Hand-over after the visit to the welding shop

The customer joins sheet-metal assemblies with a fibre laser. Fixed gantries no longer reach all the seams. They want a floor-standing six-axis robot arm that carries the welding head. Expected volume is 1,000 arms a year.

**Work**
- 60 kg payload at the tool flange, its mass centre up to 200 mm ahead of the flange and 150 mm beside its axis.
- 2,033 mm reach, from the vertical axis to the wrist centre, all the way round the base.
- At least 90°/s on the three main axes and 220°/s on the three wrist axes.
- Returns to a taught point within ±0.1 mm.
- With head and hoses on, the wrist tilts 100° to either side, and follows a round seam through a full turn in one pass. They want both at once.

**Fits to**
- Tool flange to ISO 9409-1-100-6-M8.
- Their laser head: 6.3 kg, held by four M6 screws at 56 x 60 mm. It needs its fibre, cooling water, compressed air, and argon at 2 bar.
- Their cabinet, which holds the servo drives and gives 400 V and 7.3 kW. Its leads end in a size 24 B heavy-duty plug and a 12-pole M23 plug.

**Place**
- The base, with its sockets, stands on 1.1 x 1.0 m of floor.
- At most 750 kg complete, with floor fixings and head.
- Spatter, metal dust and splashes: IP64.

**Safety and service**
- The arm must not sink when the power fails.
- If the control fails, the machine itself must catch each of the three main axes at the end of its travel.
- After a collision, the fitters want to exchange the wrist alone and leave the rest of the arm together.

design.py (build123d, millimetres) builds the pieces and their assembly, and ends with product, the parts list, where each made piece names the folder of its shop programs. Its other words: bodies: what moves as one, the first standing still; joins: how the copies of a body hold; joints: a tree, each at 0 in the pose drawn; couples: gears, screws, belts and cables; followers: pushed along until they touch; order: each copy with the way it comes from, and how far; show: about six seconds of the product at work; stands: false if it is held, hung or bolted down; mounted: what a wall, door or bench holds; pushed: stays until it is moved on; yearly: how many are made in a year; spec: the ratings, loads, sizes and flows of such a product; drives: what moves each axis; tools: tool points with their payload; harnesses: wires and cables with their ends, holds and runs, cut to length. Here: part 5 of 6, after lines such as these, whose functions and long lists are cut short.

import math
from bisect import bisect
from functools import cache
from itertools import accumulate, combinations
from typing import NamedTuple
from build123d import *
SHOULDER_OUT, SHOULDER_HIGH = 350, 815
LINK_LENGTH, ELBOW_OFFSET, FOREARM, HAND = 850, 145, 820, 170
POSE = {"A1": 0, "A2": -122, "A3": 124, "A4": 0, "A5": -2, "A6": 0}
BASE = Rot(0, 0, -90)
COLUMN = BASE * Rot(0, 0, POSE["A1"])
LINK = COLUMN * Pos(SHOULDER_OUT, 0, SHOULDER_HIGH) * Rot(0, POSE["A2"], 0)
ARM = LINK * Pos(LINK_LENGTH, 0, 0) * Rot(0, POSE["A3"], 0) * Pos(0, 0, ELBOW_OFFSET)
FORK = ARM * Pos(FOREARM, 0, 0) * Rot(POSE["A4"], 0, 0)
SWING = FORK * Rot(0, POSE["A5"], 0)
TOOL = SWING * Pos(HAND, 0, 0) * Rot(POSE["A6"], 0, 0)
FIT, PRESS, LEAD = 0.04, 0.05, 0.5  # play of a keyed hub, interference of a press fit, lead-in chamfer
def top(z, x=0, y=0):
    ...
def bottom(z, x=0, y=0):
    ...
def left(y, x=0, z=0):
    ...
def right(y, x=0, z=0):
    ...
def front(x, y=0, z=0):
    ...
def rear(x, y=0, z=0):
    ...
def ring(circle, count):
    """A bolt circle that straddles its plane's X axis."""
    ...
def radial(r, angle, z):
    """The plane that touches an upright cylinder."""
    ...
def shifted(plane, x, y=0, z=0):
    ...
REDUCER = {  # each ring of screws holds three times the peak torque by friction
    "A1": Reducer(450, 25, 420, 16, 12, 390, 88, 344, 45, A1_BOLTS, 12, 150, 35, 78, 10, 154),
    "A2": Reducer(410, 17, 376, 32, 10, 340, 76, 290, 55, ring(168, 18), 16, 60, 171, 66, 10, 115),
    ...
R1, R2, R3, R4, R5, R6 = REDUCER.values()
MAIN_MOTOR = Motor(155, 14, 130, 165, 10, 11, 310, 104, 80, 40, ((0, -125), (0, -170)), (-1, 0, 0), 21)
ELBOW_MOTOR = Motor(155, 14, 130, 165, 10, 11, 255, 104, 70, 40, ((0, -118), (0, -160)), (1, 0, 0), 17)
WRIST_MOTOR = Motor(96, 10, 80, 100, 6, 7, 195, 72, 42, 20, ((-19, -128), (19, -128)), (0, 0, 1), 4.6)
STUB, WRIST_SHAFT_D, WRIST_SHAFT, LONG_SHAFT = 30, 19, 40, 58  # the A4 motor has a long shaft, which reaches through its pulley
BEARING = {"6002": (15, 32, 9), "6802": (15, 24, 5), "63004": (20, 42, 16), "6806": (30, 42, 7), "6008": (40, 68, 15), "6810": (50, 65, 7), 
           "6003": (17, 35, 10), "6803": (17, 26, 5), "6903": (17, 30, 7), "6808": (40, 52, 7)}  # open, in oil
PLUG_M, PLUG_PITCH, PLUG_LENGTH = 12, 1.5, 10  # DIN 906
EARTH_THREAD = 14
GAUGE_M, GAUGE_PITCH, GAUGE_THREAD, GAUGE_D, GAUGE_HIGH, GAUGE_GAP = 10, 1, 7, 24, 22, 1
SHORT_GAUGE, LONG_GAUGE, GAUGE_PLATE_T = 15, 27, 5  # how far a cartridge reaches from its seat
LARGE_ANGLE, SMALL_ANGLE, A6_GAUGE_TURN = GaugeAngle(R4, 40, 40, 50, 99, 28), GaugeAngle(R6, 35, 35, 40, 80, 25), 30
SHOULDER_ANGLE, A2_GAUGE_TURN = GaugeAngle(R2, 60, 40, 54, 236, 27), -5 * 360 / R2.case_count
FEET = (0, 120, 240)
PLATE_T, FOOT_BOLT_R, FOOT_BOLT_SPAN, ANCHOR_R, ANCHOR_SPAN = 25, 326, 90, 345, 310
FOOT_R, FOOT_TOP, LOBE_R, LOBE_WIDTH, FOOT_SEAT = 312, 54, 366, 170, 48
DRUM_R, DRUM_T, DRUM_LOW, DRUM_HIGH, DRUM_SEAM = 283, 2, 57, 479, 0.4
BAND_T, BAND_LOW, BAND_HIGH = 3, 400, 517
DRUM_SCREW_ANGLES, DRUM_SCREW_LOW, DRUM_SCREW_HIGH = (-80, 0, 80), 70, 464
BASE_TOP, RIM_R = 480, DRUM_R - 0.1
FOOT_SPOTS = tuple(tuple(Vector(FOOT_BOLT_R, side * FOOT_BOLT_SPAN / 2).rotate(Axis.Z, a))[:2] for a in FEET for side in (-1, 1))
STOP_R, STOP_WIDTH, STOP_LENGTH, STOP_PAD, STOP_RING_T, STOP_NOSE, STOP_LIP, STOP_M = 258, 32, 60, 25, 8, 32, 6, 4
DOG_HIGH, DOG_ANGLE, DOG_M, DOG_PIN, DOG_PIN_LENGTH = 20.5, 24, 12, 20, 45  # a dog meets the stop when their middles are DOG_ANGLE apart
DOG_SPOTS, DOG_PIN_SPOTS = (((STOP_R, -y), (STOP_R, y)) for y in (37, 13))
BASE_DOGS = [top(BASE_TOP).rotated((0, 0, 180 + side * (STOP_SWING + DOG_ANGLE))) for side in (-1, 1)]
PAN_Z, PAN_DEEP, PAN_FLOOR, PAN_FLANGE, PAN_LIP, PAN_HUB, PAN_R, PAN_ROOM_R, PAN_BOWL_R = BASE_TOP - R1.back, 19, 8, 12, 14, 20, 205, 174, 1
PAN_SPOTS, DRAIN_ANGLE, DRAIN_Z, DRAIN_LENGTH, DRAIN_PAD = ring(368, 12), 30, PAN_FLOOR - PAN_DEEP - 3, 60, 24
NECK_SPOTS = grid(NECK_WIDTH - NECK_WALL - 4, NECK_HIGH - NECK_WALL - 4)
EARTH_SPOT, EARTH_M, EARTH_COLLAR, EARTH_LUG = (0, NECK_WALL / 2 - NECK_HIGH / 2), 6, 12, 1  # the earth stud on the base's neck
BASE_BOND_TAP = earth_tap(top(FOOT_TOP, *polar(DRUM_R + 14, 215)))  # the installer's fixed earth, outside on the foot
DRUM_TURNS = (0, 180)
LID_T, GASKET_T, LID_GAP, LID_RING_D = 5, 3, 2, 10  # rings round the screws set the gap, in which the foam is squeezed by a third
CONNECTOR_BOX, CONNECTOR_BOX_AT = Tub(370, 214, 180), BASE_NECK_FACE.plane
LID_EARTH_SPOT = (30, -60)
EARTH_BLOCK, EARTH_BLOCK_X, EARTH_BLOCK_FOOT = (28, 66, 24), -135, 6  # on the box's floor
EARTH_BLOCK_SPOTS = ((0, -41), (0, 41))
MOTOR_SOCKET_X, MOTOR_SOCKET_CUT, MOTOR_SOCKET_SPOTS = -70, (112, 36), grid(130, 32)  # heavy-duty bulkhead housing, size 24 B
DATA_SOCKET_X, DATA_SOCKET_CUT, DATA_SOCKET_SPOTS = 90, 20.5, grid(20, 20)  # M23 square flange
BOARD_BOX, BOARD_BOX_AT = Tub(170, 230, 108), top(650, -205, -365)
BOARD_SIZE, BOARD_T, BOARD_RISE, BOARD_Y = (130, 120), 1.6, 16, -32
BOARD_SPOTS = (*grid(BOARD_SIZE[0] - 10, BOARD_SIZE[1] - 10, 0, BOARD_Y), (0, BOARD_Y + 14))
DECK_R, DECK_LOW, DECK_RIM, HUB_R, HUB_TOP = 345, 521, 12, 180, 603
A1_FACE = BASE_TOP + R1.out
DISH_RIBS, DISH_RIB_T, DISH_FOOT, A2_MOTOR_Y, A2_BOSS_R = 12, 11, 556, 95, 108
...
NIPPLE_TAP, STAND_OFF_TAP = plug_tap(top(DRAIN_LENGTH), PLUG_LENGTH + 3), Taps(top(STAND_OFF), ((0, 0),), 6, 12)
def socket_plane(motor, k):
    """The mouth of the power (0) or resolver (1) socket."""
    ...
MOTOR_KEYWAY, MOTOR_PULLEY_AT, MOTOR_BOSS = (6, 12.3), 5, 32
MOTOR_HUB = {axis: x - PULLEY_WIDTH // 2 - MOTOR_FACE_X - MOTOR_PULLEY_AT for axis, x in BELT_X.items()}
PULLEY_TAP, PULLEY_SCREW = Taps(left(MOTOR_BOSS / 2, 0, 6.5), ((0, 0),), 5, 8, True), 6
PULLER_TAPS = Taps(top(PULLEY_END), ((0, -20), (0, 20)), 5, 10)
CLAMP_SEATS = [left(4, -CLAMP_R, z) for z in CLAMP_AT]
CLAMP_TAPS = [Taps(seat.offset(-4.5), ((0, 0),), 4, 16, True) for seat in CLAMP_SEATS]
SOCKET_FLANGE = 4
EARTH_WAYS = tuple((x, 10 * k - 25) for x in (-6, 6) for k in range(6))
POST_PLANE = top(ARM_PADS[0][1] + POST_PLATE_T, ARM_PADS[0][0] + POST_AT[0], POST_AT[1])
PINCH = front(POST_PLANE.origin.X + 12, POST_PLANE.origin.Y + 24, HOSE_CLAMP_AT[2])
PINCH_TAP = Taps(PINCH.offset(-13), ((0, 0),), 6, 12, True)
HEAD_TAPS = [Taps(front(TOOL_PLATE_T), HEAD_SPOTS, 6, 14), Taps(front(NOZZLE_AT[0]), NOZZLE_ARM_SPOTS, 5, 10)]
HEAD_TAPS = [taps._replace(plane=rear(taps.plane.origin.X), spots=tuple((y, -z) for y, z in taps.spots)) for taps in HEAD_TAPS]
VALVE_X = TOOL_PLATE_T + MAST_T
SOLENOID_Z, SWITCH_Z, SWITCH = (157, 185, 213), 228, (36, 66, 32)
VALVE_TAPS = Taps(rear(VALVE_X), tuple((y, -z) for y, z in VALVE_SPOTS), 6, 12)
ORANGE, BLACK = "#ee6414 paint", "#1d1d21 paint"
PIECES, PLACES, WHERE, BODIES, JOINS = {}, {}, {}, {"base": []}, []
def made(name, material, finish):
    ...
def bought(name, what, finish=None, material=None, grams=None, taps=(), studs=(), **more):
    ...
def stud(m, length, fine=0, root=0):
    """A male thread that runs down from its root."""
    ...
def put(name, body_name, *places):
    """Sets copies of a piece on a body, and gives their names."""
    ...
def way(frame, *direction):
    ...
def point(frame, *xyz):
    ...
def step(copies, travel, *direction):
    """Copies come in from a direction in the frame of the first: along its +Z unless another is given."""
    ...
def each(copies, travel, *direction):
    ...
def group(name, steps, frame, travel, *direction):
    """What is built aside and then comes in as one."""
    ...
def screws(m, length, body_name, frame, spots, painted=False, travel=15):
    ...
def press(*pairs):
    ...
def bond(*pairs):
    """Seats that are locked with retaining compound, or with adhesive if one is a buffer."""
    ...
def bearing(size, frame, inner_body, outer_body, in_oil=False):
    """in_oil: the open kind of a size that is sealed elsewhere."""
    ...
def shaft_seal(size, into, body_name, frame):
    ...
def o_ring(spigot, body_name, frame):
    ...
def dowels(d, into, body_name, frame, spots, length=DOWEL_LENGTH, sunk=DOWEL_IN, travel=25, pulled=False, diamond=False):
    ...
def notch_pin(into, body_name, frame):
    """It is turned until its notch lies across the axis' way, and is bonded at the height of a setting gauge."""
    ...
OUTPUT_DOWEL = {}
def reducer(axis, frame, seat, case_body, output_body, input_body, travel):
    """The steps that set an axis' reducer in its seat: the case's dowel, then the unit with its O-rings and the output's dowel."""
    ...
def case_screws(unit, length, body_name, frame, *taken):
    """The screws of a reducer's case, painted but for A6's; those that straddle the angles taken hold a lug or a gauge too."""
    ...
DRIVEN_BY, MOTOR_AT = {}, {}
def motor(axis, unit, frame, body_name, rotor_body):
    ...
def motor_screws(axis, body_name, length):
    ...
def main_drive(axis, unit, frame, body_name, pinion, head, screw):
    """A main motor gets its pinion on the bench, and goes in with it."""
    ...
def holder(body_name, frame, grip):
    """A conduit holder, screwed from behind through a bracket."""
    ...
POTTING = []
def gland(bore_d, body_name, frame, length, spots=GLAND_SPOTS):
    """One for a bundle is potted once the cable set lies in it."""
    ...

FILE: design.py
def gauge(body_name, frame, reach=SHORT_GAUGE):
    name = bought("Gauge cartridge" if reach == SHORT_GAUGE else "Long gauge cartridge", f"zeroing gauge cartridge M{GAUGE_M}x{GAUGE_PITCH} with cap, reach {reach}", "blackened steel", "steel C45",
                  studs=[stud(GAUGE_M, GAUGE_THREAD, GAUGE_PITCH)])
    return step(put(name, body_name, frame), reach + 10)


def gauge_holder(axis, name, length, body_name, frame, angle, at, seat):
    """A gauge plate or angle with its cartridge, under two screws of a reducer's case. Its place on the flange is 'at', and the cartridge's on it 'seat'."""
    unit = REDUCER[axis]
    flange = frame * Rot(0, 0, angle) * Pos(0, 0, unit.flange)
    steps = [step(put(made(name, "mild steel S235", BLACK), body_name, flange * at), 10), gauge(body_name, flange * at * seat.location)]
    seats = flange * Pos(0, 0, GAUGE_PLATE_T)
    washers = [washer("swing", *(seats * Pos(*spot) for spot in unit.spots_at(0)))] if unit is R5 else []
    return [*group(f"{axis} gauge", steps, flange, 70, 1, 0, 0), *washers, screws(unit.case_m, length, body_name, seats * Pos(0, 0, WASHERS[6][2] * len(washers)), unit.spots_at(0))]


GAUGE_ANGLES = {SHOULDER_ANGLE: "Shoulder gauge angle", LARGE_ANGLE: "Large gauge angle", SMALL_ANGLE: "Small gauge angle"}


def radial_gauge(axis, bracket, length, body_name, frame, angle=0):
    return gauge_holder(axis, GAUGE_ANGLES[bracket], length, body_name, frame, angle, Pos(bracket.r, 0, 0) * Rot(0, 0, 180), bracket.tap.plane)


def oil_plugs(body_name, frame, taps, travel=100):
    name = bought("Oil plug", f"taper screw plug DIN906 M{PLUG_M}x{PLUG_PITCH}, steel, hexagon socket 6", "zinc steel", "mild steel S235", studs=[stud(PLUG_M, PLUG_LENGTH, PLUG_PITCH)])
    return step(put(name, body_name, *(frame * shifted(taps.plane, *spot).location for spot in taps.spots)), travel)


def nut(m, body_name, frame):
    return step(put(bought(f"Nut M{m}", f"ISO4032 M{m}", "zinc steel"), body_name, frame), 20)


def washer(body_name, *frames):
    return step(put(bought("Washer M6", "ISO7089 M6", "zinc steel"), body_name, *frames), 20)


def set_screw(m, length, body_name, frame):
    return put(bought(f"Set screw M{m}x{length}", f"ISO4026 M{m}x{length}", "blackened steel"), body_name, frame)


EARTHS = {}


def earth_stud(body_name, frame, name=None):
    """The face under its collar is left bare."""
    studs = [stud(8, EARTH_THREAD), stud(EARTH_M, 10, root=EARTH_COLLAR + 10)]
    EARTHS[name or body_name] = copy = put(bought("Earth stud", "earth stud M8 to M6 with hexagon collar", "brass", "brass C360", studs=studs), body_name, frame)
    return [step(copy, 30), step(put(bought("Earth nut", f"ISO4032 M{EARTH_M}", "brass"), body_name, frame * Pos(0, 0, EARTH_COLLAR + EARTH_LUG)), 20)]


def cable_clip(bundle, body_name, frame):
    name = bought("Cable clip" if bundle == REAR_TRUNK_D else "Small cable clip", f"P-clip {bundle + 1} with rubber lining", "black rubber", "stainless steel 304")
    copy = put(name, body_name, frame * Rot(0, 0, 180))
    return copy[0], [step(copy, 30), screws(6, 12, body_name, frame * Pos(0, 0, 2 * CLIP_T), ((0, 0),))]


def buffer(name, size, on, body_name, *frames):
    pads = put(bought(name, f"polyurethane buffer pad {' x '.join(f'{v:g}' for v in size)}, 90 Shore A", "black rubber", "TPU"), body_name, *frames)
    bond(*(([pad], on) for pad in pads))
    return pads


def stop_dog(on, body_name, frame):
    dog = put(made("Stop dog", "alloy steel 42CrMo4", "blackened steel"), body_name, frame)
    return dog[0], [dowels(DOG_PIN, on, body_name, frame, DOG_PIN_SPOTS, DOG_PIN_LENGTH, DOG_PIN_LENGTH - DOG_HIGH), step(dog, 40),
                    screws(DOG_M, 30, body_name, frame * Pos(0, 0, DOG_GRIP), DOG_SPOTS)]


def lidded(name, tub, body_name, frame, fittings=()):
    rim = frame * Pos(0, 0, tub.high)
    cover = step(put(made(f"{name} lid", "aluminium 5052-H32", BLACK), body_name, rim * Pos(0, 0, LID_GAP)), 30)
    rings = put(bought("Lid ring", f"round spacer M5 x {LID_GAP}, bore 5.3, outside {LID_RING_D}, brass", "brass", "brass C360"), body_name, *(rim * Pos(*spot) for spot in tub.lid_spots))
    return [step(put(made(f"{name} gasket", "foam", "black foam"), body_name, rim), 30),  # closed-cell EPDM
            step(rings, 10), *(group(f"{name} lid", [cover, *fittings], rim, 40) if fittings else [cover]), screws(5, 16, body_name, rim * Pos(0, 0, LID_GAP + LID_T), tub.lid_spots)]


def keyed(body_name, shaft, seat):
    size = KEY, KEY, KEY_LENGTH
    name = bought("Key {}x{}x{}".format(*size), "parallel key DIN 6885 A {} x {} x {}".format(*size), "steel", "steel C45")
    return step(put(name, body_name, shaft * seat.plane.offset(-seat.depth).location), 10)


def circlip(d, body_name, frame, travel=8):
    groove, thick, wide = CIRCLIPS[d]
    name = bought(f"Circlip {d}", f"shaft circlip DIN 471 {d} x {thick}, groove {groove} x {wide}", "blackened steel", "spring steel", flexible=True)
    return step(put(name, body_name, frame * Pos(0, 0, 0.05)), travel)


SHAFTS, BEVELS, PULLEYS, PULLEY_AT, BELTS, ROLLERS = {}, {}, {}, {}, {}, {}


def pulley(bore_d, hub, body_name, frame):
    what = f"timing pulley HTD 5M, {PULLEY_TEETH} teeth, 15 mm belt, steel, bore {bore_d}, keyway, hub {hub:g} long"
    PULLEYS[body_name] = put(bought(f"Pulley bore {bore_d} hub {hub:g}", what, "blackened steel", "steel C45", taps=[PULLER_TAPS if bore_d == SHAFT_D else PULLEY_TAP]), body_name, frame)
    bond((PULLEYS[body_name], SHAFTS[body_name]))
    return PULLEYS[body_name]


def belt(name, kind, body_name, frame):
    length = kind[1]
    what = f"timing belt round-tooth 5 mm, 15 wide, endless, {length} long, {length // BELT_PITCH} teeth"
    BELTS[name] = put(bought(f"Belt {length}", what, "black rubber", "rubber", flexible=True), body_name, frame)
    return BELTS[name]


def roller(name, eccentric, body_name, frame):
    """A belt's roller is a sealed bearing on an eccentric."""
    inner_ring, outer_ring = bearing("63004", frame, body_name, f"{name} roller")
    press((inner_ring, eccentric))
    ROLLERS[name] = body_name, outer_ring
    return step(inner_ring + outer_ring, 20)


def bevel_gear(name, body_name, frame):
    BEVELS[body_name] = put(made(f"{name} bevel gear", "case-hardening steel 16MnCr5", "steel"), body_name, frame)
    return BEVELS[body_name]


def cartridge(name, teeth, apex, body_name, phase=0):
    """A bevel gear on two bearings in a flanged sleeve, with its seals and shim; the apex's Z runs out along the shaft."""
    size, seat, spin = "Small" if teeth == SMALL_BEVEL else "Large", apex * Pos(0, 0, BEVEL_HUB[teeth][1]), apex * Rot(0, 0, phase)
    gear = SHAFTS[name] = bevel_gear(size, name, spin)
    housing = put(made(f"{size} cartridge", "steel C45", "blackened steel"), body_name, seat)
    near, far = (bearing("6003", seat * Pos(0, 0, z), name, body_name) for z in (0, CARTRIDGE_BEARINGS - CARTRIDGE_WIDTH))
    press((near[0], gear), (far[0], gear))
    steps = [step(gear, 10), step(sum(near, []), 85), step(housing, 85), step(sum(far, []), 60), circlip(JOURNAL_D, name, seat * Pos(0, 0, CARTRIDGE_BEARINGS), 45),
             step(shaft_seal(CARTRIDGE_SEAL, housing, body_name, seat * bottom(CARTRIDGE - 1).location), 45, 0, 0, -1), keyed(name, spin, bevel_keyseat(teeth)),
             step(put(made(f"{size} shim", "stainless steel 304", "steel"), body_name, seat * Pos(0, 0, CARTRIDGE_NECK)), 70, 0, 0, -1),
             step(o_ring(CARTRIDGE_D[teeth], body_name, seat * Pos(0, 0, CARTRIDGE_O_RING)), 60, 0, 0, -1)]
    PULLEY_AT[name] = spin * Pos(0, 0, BEVEL_HUB[teeth][1] + CARTRIDGE)
    return housing, [*group(f"{name} cartridge", steps, apex, 120), screws(5, 12, body_name, seat * Pos(0, 0, CARTRIDGE), cartridge_spots(teeth))]


def cheek_drive(axis, side, *shafts):
    """A cheek's belt is looped over both its pulleys, and slides on with them; then its roller goes in, is turned against it and is clamped."""
    floor, name = FORK * CHEEKS[side].offset(-CHEEK_ROOM).location, f"{axis} cheek"
    laid = belt(name, SHORT_BELT, "fork", floor * Pos(-BELT_SPAN / 2, 0, ROLLER_FOOT + ROLLER_WIDTH / 2))
    at = floor * Pos(0, ROLLER_OUT, 0)
    eccentric = put(made("Belt eccentric", "steel C45", "blackened steel"), "fork", at)
    return [*group(f"{axis} belt", [step(laid, 10), *(step(pulley(SHAFT_D, PULLEY_HUB, shaft, PULLEY_AT[shaft]), 30) for shaft in shafts)], floor, 40),
            *(circlip(SHAFT_D, shaft, PULLEY_AT[shaft] * Pos(0, 0, PULLEY_END)) for shaft in shafts),
            *group(f"{name} roller", [step(eccentric, 10), roller(name, eccentric, "fork", at * Pos(0, 0, ROLLER_FOOT))], floor, 40),
            screws(5, 30, "fork", at * Pos(0, 0, ECCENTRIC_HIGH), ECCENTRIC_HOLE.spots)]


ORDER = []

# ---------------------------------------------------------------- base and A1, on a stand that leaves the base open from below
plates = put(made("Floor plate", "structural steel S355", "#8a8c90 paint"), "base", *(BASE * Rot(0, 0, a) for a in FEET))
anchors = put(bought("Anchor", "bonded floor anchor M20 with nut and washer", "zinc steel", "steel C45"), "base",
              *(WHERE[plate] * Pos(ANCHOR_R, side * ANCHOR_SPAN / 2, PLATE_T) for plate in plates for side in (-1, 1)))
A1_AT, GEAR_AT, PAN_AT = BASE * Pos(0, 0, BASE_TOP), COLUMN * Pos(0, 0, A1_FACE + GEAR_RISE), BASE * Pos(0, 0, PAN_Z)
STOP_AT, NIPPLE_AT, TOP_GLAND_AT = A1_AT * Pos(-STOP_R, 0, 0), PAN_AT * PAN_DRAIN.plane.location, COLUMN * Pos(0, 0, HUB_TOP + GUIDE_FLANGE)
base = put(made("Base frame", "ductile iron", ORANGE), "base", BASE)
column = put(made("Column", "aluminium A356", ORANGE), "column", COLUMN)
stop_ring = put(made("Trailing ring", "mild steel S235", "blackened steel"), "trailing stop", A1_AT * Rot(0, 0, 180))
stop = put(made("Trailing stop", "alloy steel 42CrMo4", "blackened steel"), "trailing stop", STOP_AT)
a1_pads = buffer("A1 buffer", A1_BUFFER, stop, "trailing stop", *(STOP_AT * side(sense * STOP_LENGTH / 2, 0, z).location
                                                                 for z in (1 + A1_BUFFER[1] / 2, STOP_HIGH - A1_BUFFER[1] / 2) for side, sense in ((left, 1), (right, -1))))
column_dog, column_dog_steps = stop_dog(column, "column", COLUMN * COLUMN_STOP_TRACK.plane.location)
pan = put(made("Oil pan", "aluminium A356", "aluminium"), "base", PAN_AT)
nipple = bought("Drain nipple", f"hexagon extension nipple M{PLUG_M}x{PLUG_PITCH}, {DRAIN_LENGTH} long", "zinc steel", "mild steel S235", taps=[NIPPLE_TAP], studs=[stud(PLUG_M, PLUG_LENGTH, PLUG_PITCH)])
top_gland, top_gland_steps = gland(TRUNK_D, "column", TOP_GLAND_AT, 25, GUIDE_SPOTS)
base_steps = [step(base, 10), *reducer("A1", A1_AT, base, "base", "column", "A1 gear", 120), screws(R1.case_m, 45, "base", A1_AT * Pos(0, 0, R1.flange), R1.case_spots),
              notch_pin(["A1 reducer case-1"], "base", BASE * A1_NOTCH.location), *(s for plane in BASE_DOGS for s in stop_dog(base, "base", BASE * plane.location)[1]),
              step(stop_ring, 70),
              step(put(made("Centre gear", "case-hardening steel 16MnCr5", "steel"), "A1 gear", GEAR_AT), 30), screws(8, 45, "A1 gear", GEAR_AT * Pos(0, 0, GEAR_WEB), GEAR_SPOTS),
              *group("column", [step(column, 10), *column_dog_steps], COLUMN, 120), screws(R1.out_m, 160, "column", COLUMN * bottom(BASE_TOP - R1.tail).location, R1.out_spots),
              *group("trailing stop", [step(stop, 10), *each(a1_pads, 10)], A1_AT, 120, -1, 0, 0), screws(STOP_M, 16, "trailing stop", STOP_AT * STOP_HOLE.plane.location, STOP_HOLE.spots),
              *group("oil pan", [step(pan, 10), step(shaft_seal(GUIDE_SEAL, pan, "base", PAN_AT * Pos(0, 0, -PAN_DEEP - GUIDE_SEAL[2])), 60)], PAN_AT, 400, 0, 0, -1),
              screws(6, 25, "base", PAN_AT * PAN_HOLES.plane.location, PAN_SPOTS), step(put(nipple, "base", NIPPLE_AT), 90), oil_plugs("base", NIPPLE_AT, NIPPLE_TAP, 20)]
ORDER += [step(plates, 40), step(anchors, 40), *group("base", base_steps, BASE, 100),
          step(put(made("Guide tube", "steel C45", "steel"), "column", COLUMN * Pos(0, 0, HUB_TOP)), GUIDE_LENGTH + 20), *top_gland_steps,
          *main_drive("A1", MAIN_MOTOR, COLUMN * Plane(A1_MOTOR_FACE.origin, (-1, 0, 0), (0, 0, -1)).location, "column", "A1 pinion", A1_PINION_TEETH, 100),
          gauge("column", COLUMN * COLUMN_GAUGE.plane.location, LONG_GAUGE)]

# ---------------------------------------------------------------- shoulder and A2
SHOULDER, A2_MOTOR_AT = COLUMN * A2_AT.location, COLUMN * right(A2_MOTOR_Y, SHOULDER_OUT, SHOULDER_HIGH).location
LUG_AT = SHOULDER * Rot(0, 0, LUG_TURN) * Pos(0, 0, R2.flange)
ORDER += [*reducer("A2", SHOULDER, column, "column", "link arm", "A2 rotor", 110), case_screws(R2, 35, "column", SHOULDER, LUG_TURN, A2_GAUGE_TURN),
          step(put(made("Stop lug", "steel C45", ORANGE), "column", LUG_AT), 60), screws(R2.case_m, 75, "column", LUG_AT * Pos(0, 0, LUG_GRIP), LUG_HOLES.spots)]
STAND_OFF_AT = COLUMN * COLUMN_CLIP_TAP.plane.location
pillar = bought("Stand-off", f"hexagon stand-off M6 x {STAND_OFF}, male and female", "zinc steel", "mild steel S235", taps=[STAND_OFF_TAP], studs=[stud(6, STAND_OFF_TAP.depth)])
column_clip, column_clip_steps = cable_clip(A2_TRUNK_D, "column", STAND_OFF_AT * STAND_OFF_TAP.plane.location)
ORDER += [*radial_gauge("A2", SHOULDER_ANGLE, 40, "column", SHOULDER, A2_GAUGE_TURN),
          step(shaft_seal(MOTOR_SEAL, column, "column", A2_MOTOR_AT * Pos(0, 0, MOTOR_SEAL_DEEP - MOTOR_SEAL[2])), 70, 0, 0, -1),
          *main_drive("A2", MAIN_MOTOR, A2_MOTOR_AT, "column", "Input pinion", INPUT_TEETH, 130), *(oil_plugs("column", COLUMN, taps) for taps in COLUMN_OIL_TAPS),
          step(put(pillar, "column", STAND_OFF_AT), 20), *column_clip_steps, *earth_stud("column", COLUMN * COLUMN_EARTH_TAP.plane.location)]

# ---------------------------------------------------------------- link arm
link = put(made("Link arm", "aluminium A356", ORANGE), "link arm", LINK)
STILT_AT = LINK * LINK_STILT.location * Pos(-STILT_BACK, 0, 0)
stilt = put(made("Cable stilt", "structural steel S355", "zinc steel"), "link arm", STILT_AT)
link_holder, stilt_steps = holder("link arm", STILT_AT * shifted(STILT.leg(2), STILT_HOLDER, 0, STILT.t).location, STILT.t)
link_steps = [step(link, 10), *earth_stud("link arm", LINK * LINK_EARTH_TAP.plane.location), {"group": "stilt", "steps": [step(stilt, 10), *stilt_steps]},
              {"put": ["@stilt"], "path": [way(STILT_AT, 0, 0, 6), way(STILT_AT, -90, 0, 0), way(STILT_AT, 0, 0, 220)]},
              screws(6, 16, "link arm", STILT_AT * Pos(STILT_BACK, 0, STILT.t), STILT_SPOTS)]
BLOCK_AT = LINK * STOP_BLOCK_AT.location
BUFFER_SEATS = [face(side * A2_BUFFER_SEAT, 0, A2_BUFFER_R - STOP_BLOCK_R).location for face, side in ((left, 1), (right, -1))]
HORN_FLANKS = [Pos(LINK_LENGTH, HORN_Y[1] - 1 - A3_BUFFER[1] / 2) * Rot(0, side * HORN_SLOPE, 0) * face(-side * A3_BUFFER[2], -sum(HORN_R) / 2).location for face, side in ((top, 1), (bottom, -1))]
stop_block = put(made("Stop block", "steel C45", BLACK), "link arm", BLOCK_AT)
link_steps += [dowels(BLOCK_PIN, link, "link arm", BLOCK_AT, (BLOCK_PIN_SPOT,), BLOCK_PIN_LENGTH, BLOCK_PIN_IN), step(stop_block, 40),
               screws(STOP_BLOCK_M, 45, "link arm", BLOCK_AT * Pos(0, 0, STOP_BLOCK_GRIP), STOP_BLOCK_SPOTS), notch_pin(stop_block, "link arm", BLOCK_AT * A2_NOTCH.location),
               *each(buffer("Buffer", A2_BUFFER, stop_block, "link arm", *(BLOCK_AT * seat for seat in BUFFER_SEATS)), 10),
               step(buffer("Buffer", A2_BUFFER, link, "link arm", LINK * A2_HORN_AT.location * BUFFER_SEATS[0]), 10),
               notch_pin(link, "link arm", LINK * A3_NOTCH.location), *each(buffer("A3 buffer", A3_BUFFER, link, "link arm", *(LINK * flank for flank in HORN_FLANKS)), 10)]
ORDER += [*group("link arm", link_steps, LINK, 100, 0, -1, 0), screws(R2.out_m, 50, "link arm", LINK * LINK_A2_BACK.location, R2.out_spots)]

# ---------------------------------------------------------------- arm and A3
ELBOW, A3_MOTOR_AT = ARM * A3_AT.location, ARM * right(A3_MOTOR_Y, 0, -ELBOW_OFFSET).location
arm = put(made("Arm housing", "aluminium A356", ORANGE), "arm", ARM)
ARM_GLANDS = [gland(d, "arm", ARM * land.plane.location, 16) for d, land in zip((ELBOW_CONDUIT_D, ARM_TRUNK_D), ARM_GLAND_LANDS)]
ORDER += [*group("arm", [step(arm, 10), *reducer("A3", ELBOW, arm, "arm", "link arm", "A3 rotor", 110), case_screws(R3, 35, "arm", ELBOW, A3_GAUGE_TURN),
                         *gauge_holder("A3", "Elbow gauge plate", 40, "arm", ELBOW, A3_GAUGE_TURN, Pos(), bottom(0, A3_GAUGE_R)),
                         *ARM_GLANDS[0][1], *ARM_GLANDS[1][1], oil_plugs("arm", ARM, ARM_OIL_TAPS), *earth_stud("arm", ARM * ARM_EARTH_TAP.plane.location)], ARM, 80, 0, 1, 0),
          screws(R3.out_m, 45, "link arm", LINK * LINK_A3_BACK.location, R3.out_spots),
          step(shaft_seal(MOTOR_SEAL, arm, "arm", A3_MOTOR_AT * Pos(0, 0, MOTOR_SEAL_DEEP - MOTOR_SEAL[2])), 110, 0, 0, -1),
          *main_drive("A3", ELBOW_MOTOR, A3_MOTOR_AT, "arm", "Input pinion", INPUT_TEETH, 130)]

# ---------------------------------------------------------------- the three drive shafts are nested and pressed on the bench, and go in from the rear
INNER_AT, MIDDLE_AT, OUTER_AT = ARM * front(INNER_SHAFT_REAR).location * Rot(0, 0, -90), ARM * front(MIDDLE_TUBE[3]).location, ARM * front(OUTER_TUBE[3]).location

BULKHEAD_AT = ARM * rear(BULKHEAD_X).location
outer = put(made("Outer shaft", "steel C45", "blackened steel"), "outer shaft", OUTER_AT)
middle = put(made("Middle shaft", "steel C45", "blackened steel"), "middle shaft", MIDDLE_AT)
inner = put(made("Inner shaft", "alloy steel 42CrMo4", "blackened steel"), "inner shaft", INNER_AT)
tail_bearing = bearing("6008", ARM * front(BULKHEAD_X).location, "outer shaft", "arm")
tube_bearing = bearing("6806", ARM * front(A5_PULLEY_X).location, "middle shaft", "outer shaft")
rear_pilot, front_pilot = (bearing("6802", INNER_AT * Pos(0, 0, z), "inner shaft", "middle shaft") for z in (REAR_PILOT - PILOT_WIDTH, FRONT_PILOT))
PULLEYS["outer shaft"] = put(made("A4 tube pulley", "steel C45", "blackened steel"), "outer shaft", BULKHEAD_AT)
PULLEYS["middle shaft"] = put(made("A5 tube pulley", "steel C45", "blackened steel"), "middle shaft", ARM * rear(A5_PULLEY_X).location)
press((tail_bearing[0], outer), (PULLEYS["outer shaft"], outer), (tube_bearing[0], middle), (PULLEYS["middle shaft"], middle), (rear_pilot[0], inner), (front_pilot[0], inner))
bond((tube_bearing[1], PULLEYS["outer shaft"]), (rear_pilot[1], middle))
middle_steps = [step(middle, 10), step(sum(tube_bearing, []), 40, 0, 0, -1), step(PULLEYS["middle shaft"], 30),
                *group("inner shaft", [step(inner, 10), step(sum(rear_pilot, []), REAR_PILOT + 10, 0, 0, -1)], ARM, INNER_LENGTH, -1, 0, 0), step(sum(front_pilot, []), 130)]
shaft_steps = [step(outer, 10), step(sum(tail_bearing, []), 40, 0, 0, -1), step(PULLEYS["outer shaft"], 30), *group("middle shaft", middle_steps, ARM, INNER_LENGTH, -1, 0, 0)]
keepers = put(bought("Washer M5", "large washer ISO 7093 M5, {} x {} x {}".format(*WASHERS[5]), "zinc steel", "mild steel S235"), "arm", *(BULKHEAD_AT * Pos(*spot) for spot in ARM_BEARING_TAPS.spots))
ORDER += [*group("shafts", shaft_steps, ARM, INNER_LENGTH, -1, 0, 0), step(keepers, 100), screws(5, 12, "arm", BULKHEAD_AT * Pos(0, 0, WASHERS[5][2]), ARM_BEARING_TAPS.spots, travel=90)]

# ---------------------------------------------------------------- swing housing with the A5 and A6 reducers
swing = put(made("Swing housing", "aluminium A356", ORANGE), "swing", SWING)
A5_AT, A6_AT = SWING * left(A5_Y).location, SWING * front(NOSE_X).location
support = bearing("6810", SWING * left(SWING_RIGHT).location, "fork", "swing")
swing_steps = [step(swing, 10), *cartridge("A6 input", SMALL_BEVEL, SWING * front(0).location, "swing", -POSE["A5"])[1],
               *reducer("A6", A6_AT, swing, "swing", "flange", "A6 input", 60), case_screws(R6, 20, "swing", A6_AT, A6_GAUGE_TURN),
               *reducer("A5", A5_AT, swing, "swing", "fork", "A5 input", 45), case_screws(R5, 25, "swing", A5_AT, 0),
               *radial_gauge("A5", LARGE_ANGLE, 30, "swing", A5_AT), *radial_gauge("A6", SMALL_ANGLE, 25, "swing", A6_AT, A6_GAUGE_TURN),
               step(shaft_seal(WIDE_SEAL, swing, "swing", SWING * left(SWING_GEAR_ROOM.plane.origin.Y - WIDE_SEAL[2]).location), 30, 0, 0, -1), step(sum(support, []), 20, 0, 0, -1),
               *(oil_plugs("swing", SWING, taps, 30) for taps in SWING_OIL_TAPS)]
press((support[1], swing))

# ---------------------------------------------------------------- the nested bevels in the fork's neck
FROM_APEX, CARRIER_AT = FORK * rear(APEX).location, FORK * front(FORK_REAR).location
tube_bevel, inner_bevel = bevel_gear("Tube", "middle shaft", FROM_APEX), bevel_gear("Inner", "inner shaft", FROM_APEX * Rot(0, 0, 90))
nose_bearing = bearing("6008", FROM_APEX * Pos(0, 0, TUBE_BEVEL_BACK), "middle shaft", "fork", in_oil=True)  # the fork's oil runs through it to the 6808 and its seal
neck_bearing = bearing("6808", FROM_APEX * Pos(0, 0, TUBE_REAR_BEARING), "middle shaft", "fork")
head_bearing, stem_bearing = (bearing(size, FROM_APEX * Pos(0, 0, z), "inner shaft", "middle shaft") for size, z in INNER_BEARINGS.items())
press((nose_bearing[0], tube_bevel), (neck_bearing[0], tube_bevel), (head_bearing[0], inner_bevel), (stem_bearing[0], inner_bevel))
neck_steps = [step(tube_bevel, 10), step(sum(nose_bearing, []), 70), circlip(BEARING["6008"][0], "middle shaft", FROM_APEX * Pos(0, 0, TUBE_GROOVE[1]), 50), step(sum(neck_bearing, []), 30),
              *group("inner bevel", [step(inner_bevel, 10), step(sum(head_bearing, []), 75)], FROM_APEX, 80, 0, 0, -1), step(sum(stem_bearing, []), 50),
              circlip(JOURNAL_D, "inner shaft", FROM_APEX * Pos(0, 0, INNER_GROOVE[1]), 40),
              step(shaft_seal(INNER_SEAL, tube_bevel, "middle shaft", FROM_APEX * bottom(INNER_SEAL_AT + INNER_SEAL[2]).location), 40, 0, 0, -1)]
carrier = put(made("Seal carrier", "aluminium 6061-T6", "aluminium"), "fork", CARRIER_AT)
carrier_steps = [step(carrier, 10), step(shaft_seal(TUBE_SEAL, carrier, "fork", CARRIER_AT * Pos(0, 0, CARRIER_WALL[1])), 50),
                 step(shaft_seal(A4_FRONT_SEAL, carrier, "fork", CARRIER_AT * bottom(CARRIER_WALL[0]).location), 20),
                 step(o_ring(CARRIER_D, "fork", CARRIER_AT * Pos(0, 0, CARRIER_O_RING)), 30, 0, 0, -1)]

# ---------------------------------------------------------------- wrist fork
HOUSING_AT, A4_AT, BUSH_AT = ARM * front(ARM_NOSE).location, ARM * front(A4_X).location, FORK * left(CHEEK_IN["left"]).location
fork = put(made("Wrist fork", "aluminium A356", ORANGE), "fork", FORK)
bush = put(made("Centring bush", "steel C45", "blackened steel"), "fork", BUSH_AT)
stub = SHAFTS["A5 input"] = put(made("Stub shaft", "alloy steel 42CrMo4", "steel"), "A5 input", BUSH_AT)
stub_bearing = bearing("6002", BUSH_AT * Pos(0, 0, STUB_BEARING), "A5 input", "fork")
PULLEY_AT["A5 input"] = BUSH_AT * Pos(0, 0, STUB_PULLEY)
trunnion, trunnion_steps = cartridge("A6 idler", SMALL_BEVEL, FORK * right(0).location, "fork")
press((stub_bearing[0], stub))
bond((bush, fork), (support[0], trunnion), (stub, ["A5 reducer input-1"]), (SHAFTS["A6 input"], ["A6 reducer input-1"]))
stub_steps = [step(stub, 10), step(sum(stub_bearing, []), 45), keyed("A5 input", BUSH_AT, STUB_KEYSEATS[1]),
              *group("bush", [step(bush, 10), step(shaft_seal(STUB_SEAL, bush, "fork", BUSH_AT * bottom(STUB_SEAL[2] - BUSH_NOSE).location), 15)], BUSH_AT, 60, 0, 0, -1),
              keyed("A5 input", BUSH_AT, STUB_KEYSEATS[0])]
a5_pads = buffer("A5 buffer", A5_BUFFER, fork, "fork", *(FORK * Rot(0, side * A5_STOP, 0) * face(-side * (LANDING_Z + A5_BUFFER[2]), A5_BUFFER_R).location for face, side in ((top, 1), (bottom, -1))))
wrist_steps = [step(fork, 10), *each(a5_pads, 20), notch_pin(fork, "fork", FORK * A4_NOTCH.location), notch_pin(fork, "fork", FORK * A5_NOTCH.location),
               *group("bevels", neck_steps, FORK, 110, -1, 0, 0), *group("seal carrier", carrier_steps, FORK, 70, -1, 0, 0),
               *group("swing", swing_steps, FORK, 180, 1, 0, 0),
               *group("stub", stub_steps, BUSH_AT, 80), OUTPUT_DOWEL["A5"], screws(R5.out_m, 16, "fork", FORK * FORK_A5_HOLES.plane.location, R5.out_spots), *trunnion_steps,
               *cartridge("A5 cross shaft", LARGE_BEVEL, FORK * left(0, APEX).location, "fork")[1],
               *cartridge("A6 cross shaft", SMALL_BEVEL, FORK * right(0, APEX).location, "fork")[1],
               *cheek_drive("A5", "left", "A5 input", "A5 cross shaft"), *cheek_drive("A6", "right", "A6 idler", "A6 cross shaft")]
for side, plane in CHEEKS.items():
    wrist_steps += [step(put(made(f"{side.title()} cheek cover", "aluminium A356", ORANGE), "fork", FORK * plane.location), 20),
                    screws(4, 12, "fork", FORK * plane.offset(COVER_GRIP).location, COVER_SPOTS, True)]
CAP_AT, SEAL_PLATE_AT = FORK * CHEEKS["left"].location * CAP_LAND.plane.location, HOUSING_AT * Pos(0, 0, SEAL_WALL[0])
closing_cap = put(bought("Closing cap", "rubber-coated closing cap VK {} x {}, NBR".format(*CLOSING_CAP), "black rubber", "rubber NBR"), "fork", FORK * shifted(CHEEKS["left"], -BELT_SPAN / 2, 0, COVER_HIGH - CLOSING_CAP[1]).location)
press((closing_cap, ["Left cheek cover-1"]))
housing = put(made("Wrist housing", "aluminium A356", ORANGE), "arm", HOUSING_AT)
carrier_shim = put(bought("Carrier shim", "shim ring DIN 988 {} x {} x {}".format(*CARRIER_SHIM), "steel", "spring steel"), "fork", CARRIER_AT * Pos(0, 0, -CARRIER_PILOT - CARRIER_SHIM[2]))
seal_plate = put(made("Seal plate", "aluminium 6061-T6", "aluminium"), "arm", SEAL_PLATE_AT)
wrist_steps += [step(closing_cap, 20), step(put(made("Cover cap", "aluminium 5052-H32", ORANGE), "fork", CAP_AT), 20),
                step(put(bought("Cap screw", "ISO10642 M4x12", ORANGE), "fork", *(CAP_AT * Pos(*spot, CAP_T - (CAP_SINK - SUNK_HEAD_D) / 2) for spot in CAP_SPOTS)), 25),
                *group("wrist housing", [step(housing, 10), *reducer("A4", A4_AT, housing, "arm", "fork", "outer shaft", 70), case_screws(R4, 25, "arm", A4_AT, 0),
                                         *radial_gauge("A4", LARGE_ANGLE, 30, "arm", A4_AT), step(carrier_shim, 20)], ARM, 60, -1, 0, 0),
                screws(R4.out_m, 70, "fork", ARM * rear(A4_X - R4.tail).location, R4.out_spots, travel=135),
                *group("seal plate", [step(seal_plate, 10), step(shaft_seal(WIDE_SEAL, seal_plate, "arm", SEAL_PLATE_AT * Pos(0, 0, SEAL_PLATE_STEP)), 20),
                                      step(o_ring(SEAL_PLATE_D, "arm", SEAL_PLATE_AT * Pos(0, 0, SEAL_PLATE_STEP)), 20)], ARM, 135, -1, 0, 0),
                screws(5, 16, "arm", SEAL_PLATE_AT * SEAL_PLATE_HOLES.plane.location, SEAL_PLATE_SPOTS, travel=105),
                *(oil_plugs("arm", HOUSING_AT, taps, 30) for taps in HOUSING_OIL_TAPS), *(oil_plugs("fork", FORK, taps, 30) for taps in FORK_OIL_TAPS)]
ORDER += [dowels(WRIST_PIN, arm, "arm", HOUSING_AT, (WRIST_PIN_SPOT,)), *group("wrist", wrist_steps, ARM, 220, 1, 0, 0),
          *({"put": screws(8, 30, "arm", HOUSING_AT * Pos(0, 0, HOUSING_FLANGE), [spot for spot in WRIST_SPOTS if spot[1] * up > 0], True)["put"],
             "path": [way(ARM, 72, 0, 0), way(ARM, 0, 0, 150 * up)]} for up in (1, -1))]

# ---------------------------------------------------------------- belts and motors at the arm's rear
# The motor plate goes on with its two belts slack; they are guided onto the tube pulleys through the window, and the idler posts are then turned and locked from outside
PLATE_AT = ARM * rear(ARM_REAR).location
plate_steps = [step(put(made("Motor plate", "aluminium 6061-T6", ORANGE), "arm", PLATE_AT), 10)]
for axis in ("A5", "A4"):
    frame, rotor = ARM * Plane((MOTOR_FACE_X, 0, WRIST_MOTOR_Z[axis]), (0, 0, -1), (1, 0, 0)).location, f"{axis} rotor"
    pulley_at, steps = frame * Pos(0, 0, MOTOR_PULLEY_AT), [motor(axis, WRIST_MOTOR, frame, "arm", rotor)]
    SHAFTS[rotor] = DRIVEN_BY[axis][1:]
    steps += [step(pulley(WRIST_SHAFT_D, MOTOR_HUB[axis], rotor, pulley_at), 60),
              step(set_screw(PULLEY_TAP.d, PULLEY_SCREW, rotor, pulley_at * PULLEY_TAP.plane.offset((WRIST_SHAFT_D - FIT - MOTOR_BOSS) / 2 + PULLEY_SCREW).location), 30)]
    post_at = ARM * Plane((ARM_REAR, IDLER_SPOTS[axis][0], -REAR_BELT[axis][2]), (0, 0, 1), (1, 0, 0)).location
    stud_at = post_at * shifted(IDLER_TAP.plane, *IDLER_TAP.spots[0]).location
    idler = put(made(f"{axis} idler post", "steel C45", "blackened steel"), "arm", post_at)
    bond((idler_stud := set_screw(IDLER_TAP.d, IDLER_STUD[0], "arm", stud_at * Pos(0, 0, IDLER_STUD[0] - IDLER_STUD[1])), idler))
    plate_steps += [*group(f"{axis} drive", steps, frame, 80, 0, 0, -1), motor_screws(axis, "arm", 20),
                    step(belt(f"{axis} rear", REAR_BELT[axis], "arm", ARM * Plane((BELT_X[axis], 0, 0), (0, 0, -1), (1, 0, 0)).location), 40),
                    *group(f"{axis} idler", [step(idler, 10), step(idler_stud, 20), roller(f"{axis} rear", idler, "arm", post_at * Pos(0, 0, IDLER_FOOT[axis]))], post_at, 60),
                    washer("arm", stud_at * Pos(0, 0, MOTOR_PLATE_T)), nut(6, "arm", stud_at * Pos(0, 0, MOTOR_PLATE_T + WASHERS[6][2]))]
SPACER_AT, A6_MOTOR_AT = PLATE_AT * Pos(0, 0, MOTOR_PLATE_T), ARM * Plane((MOTOR_FACE_X - SPACER, 0, 0), (0, 0, -1), (1, 0, 0)).location
a6_motor = motor("A6", WRIST_MOTOR, A6_MOTOR_AT, "arm", "inner shaft")
coupling = put(bought("Coupling", f"metal bellows coupling 15 N m with clamp hubs, bores {INNER_END_D} and {WRIST_SHAFT_D}", "steel", "stainless steel 304", 190, CLAMP_TAPS), "inner shaft", A6_MOTOR_AT)
JOINS += [[coupling[0], shaft, "clamp"] for shaft in (DRIVEN_BY["A6"][1], inner[0])]
motor_clamp, shaft_clamp = (screws(4, 12, "inner shaft", A6_MOTOR_AT * seat.location, ((0, 0),), travel=60) for seat in CLAMP_SEATS)
WINDOW_AT, CLIPS = ARM * BELT_WINDOW_AT.location, [cable_clip(REAR_TRUNK_D, "arm", ARM * land.plane.location) for land in ARM_CLIP_LANDS]
ORDER += [dowels(PLATE_PIN, arm, "arm", PLATE_AT, PLATE_PIN_SPOTS), *group("motor plate", plate_steps, PLATE_AT, 90), screws(6, 25, "arm", SPACER_AT, PLATE_SPOTS),
          step(put(made("Motor spacer", "aluminium 6061-T6", ORANGE), "arm", SPACER_AT), 30), *group("A6 drive", [a6_motor, step(coupling, 50), motor_clamp], A6_MOTOR_AT, 80, 0, 0, -1),
          motor_screws("A6", "arm", 90), shaft_clamp, oil_plugs("arm", SPACER_AT, SPACER_PLUG, 20),
          step(put(made("Belt cover", "aluminium 5052-H32", ORANGE), "arm", WINDOW_AT), 20), screws(4, 10, "arm", WINDOW_AT * Pos(0, 0, BELT_COVER_T), BELT_COVER_SPOTS, True),
          *CLIPS[0][1], *CLIPS[1][1]]

# ---------------------------------------------------------------- boxes, board and drum
SHELF_FOOT, LOOP_FOOT, BOX_AT = COLUMN * SHELF_AT.location, COLUMN * LOOP_AT.location, COLUMN * BOARD_BOX_AT.location
BOARD_AT, CONNECTOR_AT = BOX_AT * Pos(0, BOARD_Y, BOARD_RISE), BASE * CONNECTOR_BOX_AT.location
BOX_GLAND_AT, BASE_GLAND_AT = BOX_AT * BOARD_BOX_LAND.plane.location, CONNECTOR_AT * Pos(0, 0, CONNECTOR_BOX.floor)
box_gland, box_gland_steps = gland(BOX_TRUNK_D, "column", BOX_GLAND_AT, 12)
base_gland, base_gland_steps = gland(TRUNK_D, "base", BASE_GLAND_AT, 12)
loop_bracket = put(made("Loop bracket", "mild steel S235", BLACK), "column", LOOP_FOOT)
loop_holder, loop_steps = holder("column", LOOP_FOOT * LOOP_BRACKET.leg(1).location * Pos(LOOP_HOLDER_UP, 0, 0) * Rot(0, 0, -LOOP_HOLDER_LEAN) * Rot(0, 180, 0), BRACKET_T)
ORDER += [*group("board box", [step(put(made("Board box", "aluminium A356", BLACK), "column", BOX_AT), 10), *box_gland_steps,
                               step(put(made("Box shelf", "mild steel S235", BLACK), "column", SHELF_FOOT), 20, 0, 0, -1),
                               screws(6, 12, "column", BOX_AT * bottom(-BRACKET_T).location, BOARD_BOX_TAPS.spots)], COLUMN, 60),
          screws(8, 20, "column", SHELF_FOOT * Pos(FOOT_BACK, 0, BRACKET_T), [(0, x) for x, _ in SHELF_SPOTS]),
          *group("loop bracket", [step(loop_bracket, 10), *loop_steps], COLUMN, 60),
          screws(8, 20, "column", LOOP_FOOT * Pos(FOOT_BACK, 0, BRACKET_T), [(0, x) for x, _ in LOOP_SPOTS]),
          step(put(made("Resolver board", "FR4", "green"), "column", BOARD_AT), 120), screws(3, 8, "column", BOX_AT * Pos(0, 0, BOARD_RISE + BOARD_T), BOARD_SPOTS, travel=110)]
for name, turned in (("Front drum cover", 0), ("Rear drum cover", 180)):
    ORDER += [step(put(made(name, "steel DC01", BLACK), "base", BASE * Rot(0, 0, turned)), 330, 1, 0, 0),
              step(put(made("Drum band", "steel DC01", BLACK), "base", BASE * Rot(0, 0, turned)), 330, 1, 0, 0)]
button = bought("Button screw M6x16", "ISO7380 M6x16", "zinc steel")
ORDER += each(put(button, "base", *(BASE * radial(r, half + a, z).location for half in DRUM_TURNS for a in DRUM_SCREW_ANGLES
                                    for r, z in ((DRUM_R + DRUM_T, DRUM_SCREW_LOW), (DRUM_BAND.r + BAND_T, DRUM_SCREW_HIGH)))), 25)
ORDER += [screws(20, 45, "base", WHERE[plate] * Pos(0, 0, FOOT_SEAT), FOOT_SPOTS[:2]) for plate in plates]
LID_FACE = CONNECTOR_AT * Pos(0, 0, CONNECTOR_BOX.high + LID_GAP + LID_T)
MOTOR_SOCKET_AT, DATA_SOCKET_AT = LID_FACE * Pos(MOTOR_SOCKET_X, 0, 0), LID_FACE * Pos(DATA_SOCKET_X, 0, 0)
EARTH_BLOCK_AT = CONNECTOR_AT * Pos(EARTH_BLOCK_X, 0, CONNECTOR_BOX.floor)
earth_block = put(bought("Earth block", "PE distribution block, 12 push-in terminals to 6 mm2, 41 A, flange mounting", "#6fae3a plastic", "PA6 V0", 60), "base", EARTH_BLOCK_AT)
ORDER += earth_stud("base", BASE * BASE_BOND_TAP.plane.location, "installer")
ORDER += [*group("connector box", [step(put(made("Connector box", "aluminium A356", BLACK), "base", CONNECTOR_AT), 10), *base_gland_steps,
                                   step(earth_block, 30), screws(5, 12, "base", EARTH_BLOCK_AT * Pos(0, 0, EARTH_BLOCK_FOOT), EARTH_BLOCK_SPOTS)], CONNECTOR_AT, 60),
          screws(8, 20, "base", CONNECTOR_AT * Pos(0, 0, CONNECTOR_BOX.floor), NECK_SPOTS)]

ORDER += earth_stud("base", CONNECTOR_AT * Pos(*EARTH_SPOT, CONNECTOR_BOX.floor))
WIRED_AFTER = ORDER[-1]["put"][-1]
ORDER += POTTING
sockets = [step(put(bought("Motor socket", "heavy-duty bulkhead connector, size 24 B, 690 V, with leading PE contacts and six crimp modules of 3 x 40 A to 6 mm2 and 4 x 10 A",
                           "#8f9396 paint", "aluminium A380", 420), "base", MOTOR_SOCKET_AT), 30),
           screws(4, 8, "base", MOTOR_SOCKET_AT * Pos(0, 0, SOCKET_FLANGE), MOTOR_SOCKET_SPOTS),
           step(put(bought("Data socket", "M23 flange socket, 12 poles", "nickel", "brass C360", 45), "base", DATA_SOCKET_AT), 30),
           screws(3, 8, "base", DATA_SOCKET_AT * Pos(0, 0, SOCKET_FLANGE), DATA_SOCKET_SPOTS),
           *earth_stud("base", LID_FACE * bottom(-LID_T, *LID_EARTH_SPOT).location, "lid"), nut(8, "base", LID_FACE * Pos(*LID_EARTH_SPOT))]
ORDER += [*lidded("Board", BOARD_BOX, "column", BOX_AT), *lidded("Connector", CONNECTOR_BOX, "base", CONNECTOR_AT, sockets)]

# ---------------------------------------------------------------- flange, laser head and dress pack
FLANGE_AT, FACE = TOOL * front(-FLANGE_T).location, TOOL * front(0).location
MAST_AT, NOZZLE_FRAME = FACE * Pos(0, 0, TOOL_PLATE_T), TOOL * NOZZLE_PLANE.location
flange = put(made("Tool flange", "alloy steel 42CrMo4", "blackened steel"), "flange", FLANGE_AT)
laser = "laser welding head 4 kW with collimator, fibre receiver and seam camera"
head = (put(bought("Laser head", laser, "#6f6b60 paint", "aluminium 6061-T6", 4600, HEAD_TAPS), "flange", TOOL)
        + put(bought("Head collar", laser, "aluminium", "aluminium 6061-T6", 350), "flange", TOOL)
        + put(bought("Fibre receiver", laser, "#5c574c paint", "stainless steel 304", 900), "flange", TOOL)
        + put(bought("Fibre plug", laser, "#2a2c48 paint", "stainless steel 304", 300), "flange", TOOL)
        + put(bought("Seam camera", laser, "#9a8f90 paint", "aluminium 6061-T6", 180), "flange", TOOL))
terminal = "valve terminal 24 V for shielding gas and cross-jet air, with two flow regulators and a pressure switch"
GAS_PORTS = [TOOL * right(GAS_PORT_Y, VALVE_X + 30, z).location for z in GAS_VALVE_Z]
valves = (put(bought("Valve block", terminal, "#23222e paint", "aluminium 6061-T6", 900, [VALVE_TAPS]), "flange", TOOL)
          + put(bought("Gas valve", terminal, "#c9c3a4 paint", "brass C360", 180), "flange", *GAS_PORTS)
          + put(bought("Pressure switch", terminal, "#1f4a9a plastic", "PA6-GF30", 150), "flange", TOOL)
          + put(bought("Switch cap", terminal, "#dfe3ee plastic", "PA6", 10), "flange", TOOL)
          + put(bought("Valve coil", terminal, "#1f4a9a plastic", "PA6-GF30", 60), "flange", TOOL)
          + put(bought("Valve knob", terminal, "nickel", "brass C360", 12), "flange", *(TOOL * front(VALVE_X + 32, VALVE_Y + y, z).location for z in SOLENOID_Z for y in (-12, 12))))
mast = put(made("Valve mast", "structural steel S355", "#3a3b40 paint"), "flange", MAST_AT)
STAY_AT = TOOL * Plane((TOOL_PLATE_T, STAY_Y, STAY_Z), (0, 0, 1), (-1, 0, 0)).location
stay = put(made("Hose stay", "structural steel S355", "#3a3b40 paint"), "flange", STAY_AT)
crest_holder, crest_steps = holder("flange", STAY_AT * HOSE_STAY.leg(1).location * bottom(0, STAY_HOLDER).location * Rot(0, 0, STAY_TURN), HOSE_STAY.t)
hose_holder, hose_steps = holder("flange", MAST_AT * Pos(*HOSE_END, MAST_T) * Rot(0, 0, 90), MAST_T)
hose_steps += [*group("stay", [step(stay, 10), *crest_steps], STAY_AT, 20), screws(6, 12, "flange", STAY_AT * Pos(0, 0, HOSE_STAY.t), [(x, 0) for x in STAY_FOOT])]
fittings = put(bought("Hose fitting", "push-in fitting M10 for 8 mm hose", "nickel", "brass C360", studs=[stud(10, 8)]), "flange",
               *(NOZZLE_FRAME * NOZZLE_MOUTHS.location * Pos(x, 0, 0) for x in NOZZLE_PORTS))
ORDER += [*group("tool flange", [step(flange, 10), notch_pin(flange, "flange", FLANGE_AT * A6_NOTCH.location * Rot(0, 0, 90))], FLANGE_AT, 40),
          screws(R6.out_m, 16, "flange", FLANGE_AT * Pos(0, 0, FLANGE_WEB), R6.out_spots), dowels(FLANGE_PIN, flange, "flange", FACE, FLANGE_PIN_SPOT),
          step(put(made("Tool plate", "aluminium 6061-T6", "#77787c paint"), "flange", FACE), 30), screws(8, 30, "flange", FACE * Pos(0, 0, TOOL_PLATE_T - 9), FLANGE_SPOTS),
          *group("valves", [step(mast, 10), step(valves, 20, 1, 0, 0), screws(6, 16, "flange", MAST_AT * bottom(0).location, [(y, -z) for y, z in VALVE_SPOTS]), *hose_steps], FACE, 30),
          screws(6, 20, "flange", MAST_AT * Pos(0, 0, MAST_T), MAST_SPOTS),
          *group("head", [step(head, 10), step(put(made("Nozzle bracket", "structural steel S355", "#6f6b60 paint"), "flange", TOOL * front(NOZZLE_AT[0] - NOZZLE_ARM_T).location), 8, 0, 0, -1),
                          step(put(made("Gas nozzle", "copper", "copper"), "flange", NOZZLE_FRAME), 60),
                          screws(5, 16, "flange", TOOL * rear(NOZZLE_AT[0] - NOZZLE_ARM_T).location, [(y, -z) for y, z in NOZZLE_ARM_HOLES]), step(fittings, 20)], FACE, 40),
          screws(6, 30, "flange", FACE * bottom(0).location, [(y, -z) for y, z in HEAD_SPOTS])]
PAD_AT = ARM * ARM_PAD_FACES[0].plane.location
post = put(made("Hose post", "stainless steel 304", "steel"), "arm", ARM * POST_PLANE.location)
clamp = put(bought("Hose clamp", f"ball-jointed hose guide, bore {HOSE_CLAMP_BORE}, with slit collar {POST_D}", "#2c2c30 plastic", "PA6-GF30", taps=[PINCH_TAP]), "arm", ARM)
JOINS.append([clamp[0], post[0], "clamp"])
ORDER += [*group("hose post", [step(put(made("Post foot", "mild steel S235", BLACK), "arm", PAD_AT), 10), step(post, 20), screws(10, 25, "arm", PAD_AT * bottom(0, *POST_AT).location, ((0, 0),))], ARM, 40),
          screws(8, 20, "arm", PAD_AT * Pos(0, 0, POST_PLATE_T), PAD_SPOTS), step(clamp, 60), screws(6, 25, "arm", ARM * PINCH.location, ((0, 0),))]


# ================================================================ wiring
# Rails, all from the cabinet through the two sockets in the base:
#   400 V three-phase from each axis' drive, X30: A1 and A2 14 A on 4 mm2, A3 8 A on 1.5 mm2, A4 to A6 4 A on 0.75 mm2, each with its earth.
#   These are the currents at standstill; each drive guards its own wires, and limits a peak of 2.5 times as much to one second.
#   The protective earth comes in on X30's leading PE contacts, which make first and break last, and goes on 6 mm2 to the earth block in the box. From there a wire runs to each motor
#   and to a stud on the base frame, the column, the link arm and the arm; the lid's hangs on the second PE contact. The installer bonds the robot at a stud on its foot as well.
#   The sockets' wires lie in a service loop, so that the lid comes 250 mm off and turns over; X30's contacts are crimped on the bench and click into its modules.
#   24 V brakes, X30: 0.9 A each on A1 to A3, 0.5 A on A4 to A6. The cabinet's stop circuit cuts drives and brakes, and the brakes close.
#   24 V 0.3 A for the resolver board, X31, with its RS-422 link. The board makes 9 V to excite the resolvers and 3.3 V for its logic,
#   and reads each motor's resolver and thermistor through four twisted pairs. Every screen is bonded to the board's box, and to the plug at its far end.
#   The valves on the head get their 24 V, their gas and their air through the dress pack, from the cell; the head's cooling water runs beside the fibre.
MOTOR_WIRES = {MAIN_MOTOR: (4, 14, 0.9), ELBOW_MOTOR: (1.5, 8, 0.9), WRIST_MOTOR: (0.75, 4, 0.5)}  # mm2, amps, brake amps
POWER_CORES = (("U", "black"), ("V", "brown"), ("PE", "green-yellow"), ("brake+", "red"), ("brake-", "blue"), ("W", "grey"))  # pins 1 to 6 of an M23 power socket
EARTH_WIRES = {"base": 6, "column": 4, "link arm": 2.5, "arm": 2.5}  # mm2
CORE_COLOURS = ("white", "brown", "green", "yellow", "grey", "pink", "blue", "red")
RESOLVER_PINS = (("EXC+", 1, 10), ("EXC-", 8, 7), ("SIN{}+", 2, 1), ("SIN{}-", 9, 2), ("COS{}+", 3, 11), ("COS{}-", 10, 12), ("TEMP{}", 4, 8), ("GND", 11, 9))  # in pairs: net, on the board, on the motor
DATA_PINS = (("+24V", 1, 1), ("GND", 5, 2), ("TX+", 2, 3), ("TX-", 6, 4), ("RX+", 3, 5), ("RX-", 7, 6))
RESOLVER_SCREEN, DATA_SCREEN = (5, 3), (4, 7)
CODE_PINS = list(combinations((6, 7, 13, 14), 2))  # each resolver header lacks two of its four spare pins, and its plug has those cavities stopped


def end(copy, by, frame, **more):
    return {"on": copy, "by": by, "at": point(frame, 0, 0, 0), "out": way(frame, 0, 0, 1), "row": way(frame, 1, 0, 0), **more}


def motor_plug(axis, k):
    case, unit, frame = MOTOR_AT[axis]
    return end(case, ("M23 6", "M23 12")[k], frame * socket_plane(unit, k).location, keyed="by the length of its branch")


def in_gland(copy):
    return {"by": copy, "at": point(WHERE[copy], 0, 0, GLAND_HIGH / 2), "along": way(WHERE[copy], 0, 0, 1)}


def in_holder(copy):
    return {"by": copy, "at": point(WHERE[copy], 0, 0, HOLDER_RISE), "along": way(WHERE[copy], 1, 0, 0)}


def in_clip(copy, bundle):
    return {"by": copy, "at": point(WHERE[copy], 0, CLIP_REACH, bundle / 2 + 0.5 + CLIP_T), "along": way(WHERE[copy], 1, 0, 0)}


def on_stud(name, *out):
    at = WHERE[EARTHS[name][0]]
    return {"on": EARTHS[name][0], "by": f"ring M{EARTH_M}", "at": point(at, 0, 0, EARTH_COLLAR), "out": way(at, *out, 0), "row": way(at, 0, 0, 1)}


def breakout(frame, at, along):
    return {"at": point(frame, *at), "along": way(frame, *along)}


def run(start, length, finish, frame=BASE, *through, cover=None):
    via = [start, length, *(point(frame, *spot) for spot in through), finish]
    return {"via": via, "cover": cover} if cover else via


def cores(pins, screen, k=0):
    return [*([net.format(k), str(a), str(b), colour, 0.3 if net in ("+24V", "GND") else 0.05] for (net, a, b), colour in zip(pins, CORE_COLOURS)), ["SCREEN", *map(str, screen), "screen", 0]]


def power_wire(axis, net, colour):
    """Size and current of a motor's wire."""
    mm2, amps, brake = MOTOR_WIRES[MOTOR_AT[axis][1]]
    return (f"0.5 mm2 {colour} flex 600 V", brake) if "brake" in net else (f"{mm2} mm2 {colour} flex 600 V", amps * (net != "PE"))


def to_cell(*at):
    """An end that goes on, above the head, to the cell's supply."""
    return {"by": "open", "at": point(TOOL, *at), "out": way(TOOL, 0, -2, -1), "body": "flange"}


def hose(d, start, finish):
    return {"kind": f"PU hose {d} black", "d": d, "from": start, "to": finish}


X30, X31 = MOTOR_SOCKET_AT * bottom(-14).location, DATA_SOCKET_AT * bottom(-12).location
CONDUIT, ELBOW_CONDUIT = "conduit 32", "conduit 29"
X30_PINS = {f"{module}{pin}": point(X30, 15 * (k - 2.5), 6.5 * (pin - 3), 0) for k, module in enumerate("abcdef") for pin in range(1, 6)}  # a module for each axis
X30_PINS |= {"PE1": point(X30, -48, 0, 0), "PE2": point(X30, 48, 0, 0)}
LIVE_CORES = [(pin, net, colour) for pin, (net, colour) in enumerate(POWER_CORES, 1) if net != "PE"]
EARTH_TOP = EARTH_BLOCK_AT * Pos(0, 0, EARTH_BLOCK[2])
CABLE_SET = {
    "name": "Cable set", "after": WIRED_AFTER,
    "ends": {"X30": end("Motor socket-1", "ferrule", X30, pins=X30_PINS),
             "earth block": end(earth_block[0], "spring", EARTH_TOP, pins={str(k): point(EARTH_TOP, *spot, 0) for k, spot in enumerate(EARTH_WAYS, 1)}),
             "X31": end("Data socket-1", "solder", X31, pins={str(k + 1): point(X31, *spot, 0) for k, spot in enumerate(ring(12, 7))}),
             "base earth": on_stud("base", -1, 0), "lid earth": on_stud("lid", -1, 0), "column earth": on_stud("column", 0, -1), "link arm earth": on_stud("link arm", -1, 0), "arm earth": on_stud("arm", 0, 1),
             **{f"J{k}": {"board": "Resolver board-1", "ref": f"J{k}", "keyed": "by stops in its cavities {} and {}".format(*code)} for k, code in enumerate(CODE_PINS, 1)},
             "J7": {"board": "Resolver board-1", "ref": "J7"},
             **{f"{axis} {word}": motor_plug(axis, k) for axis in POSE for k, word in enumerate(("power", "resolver"))}},
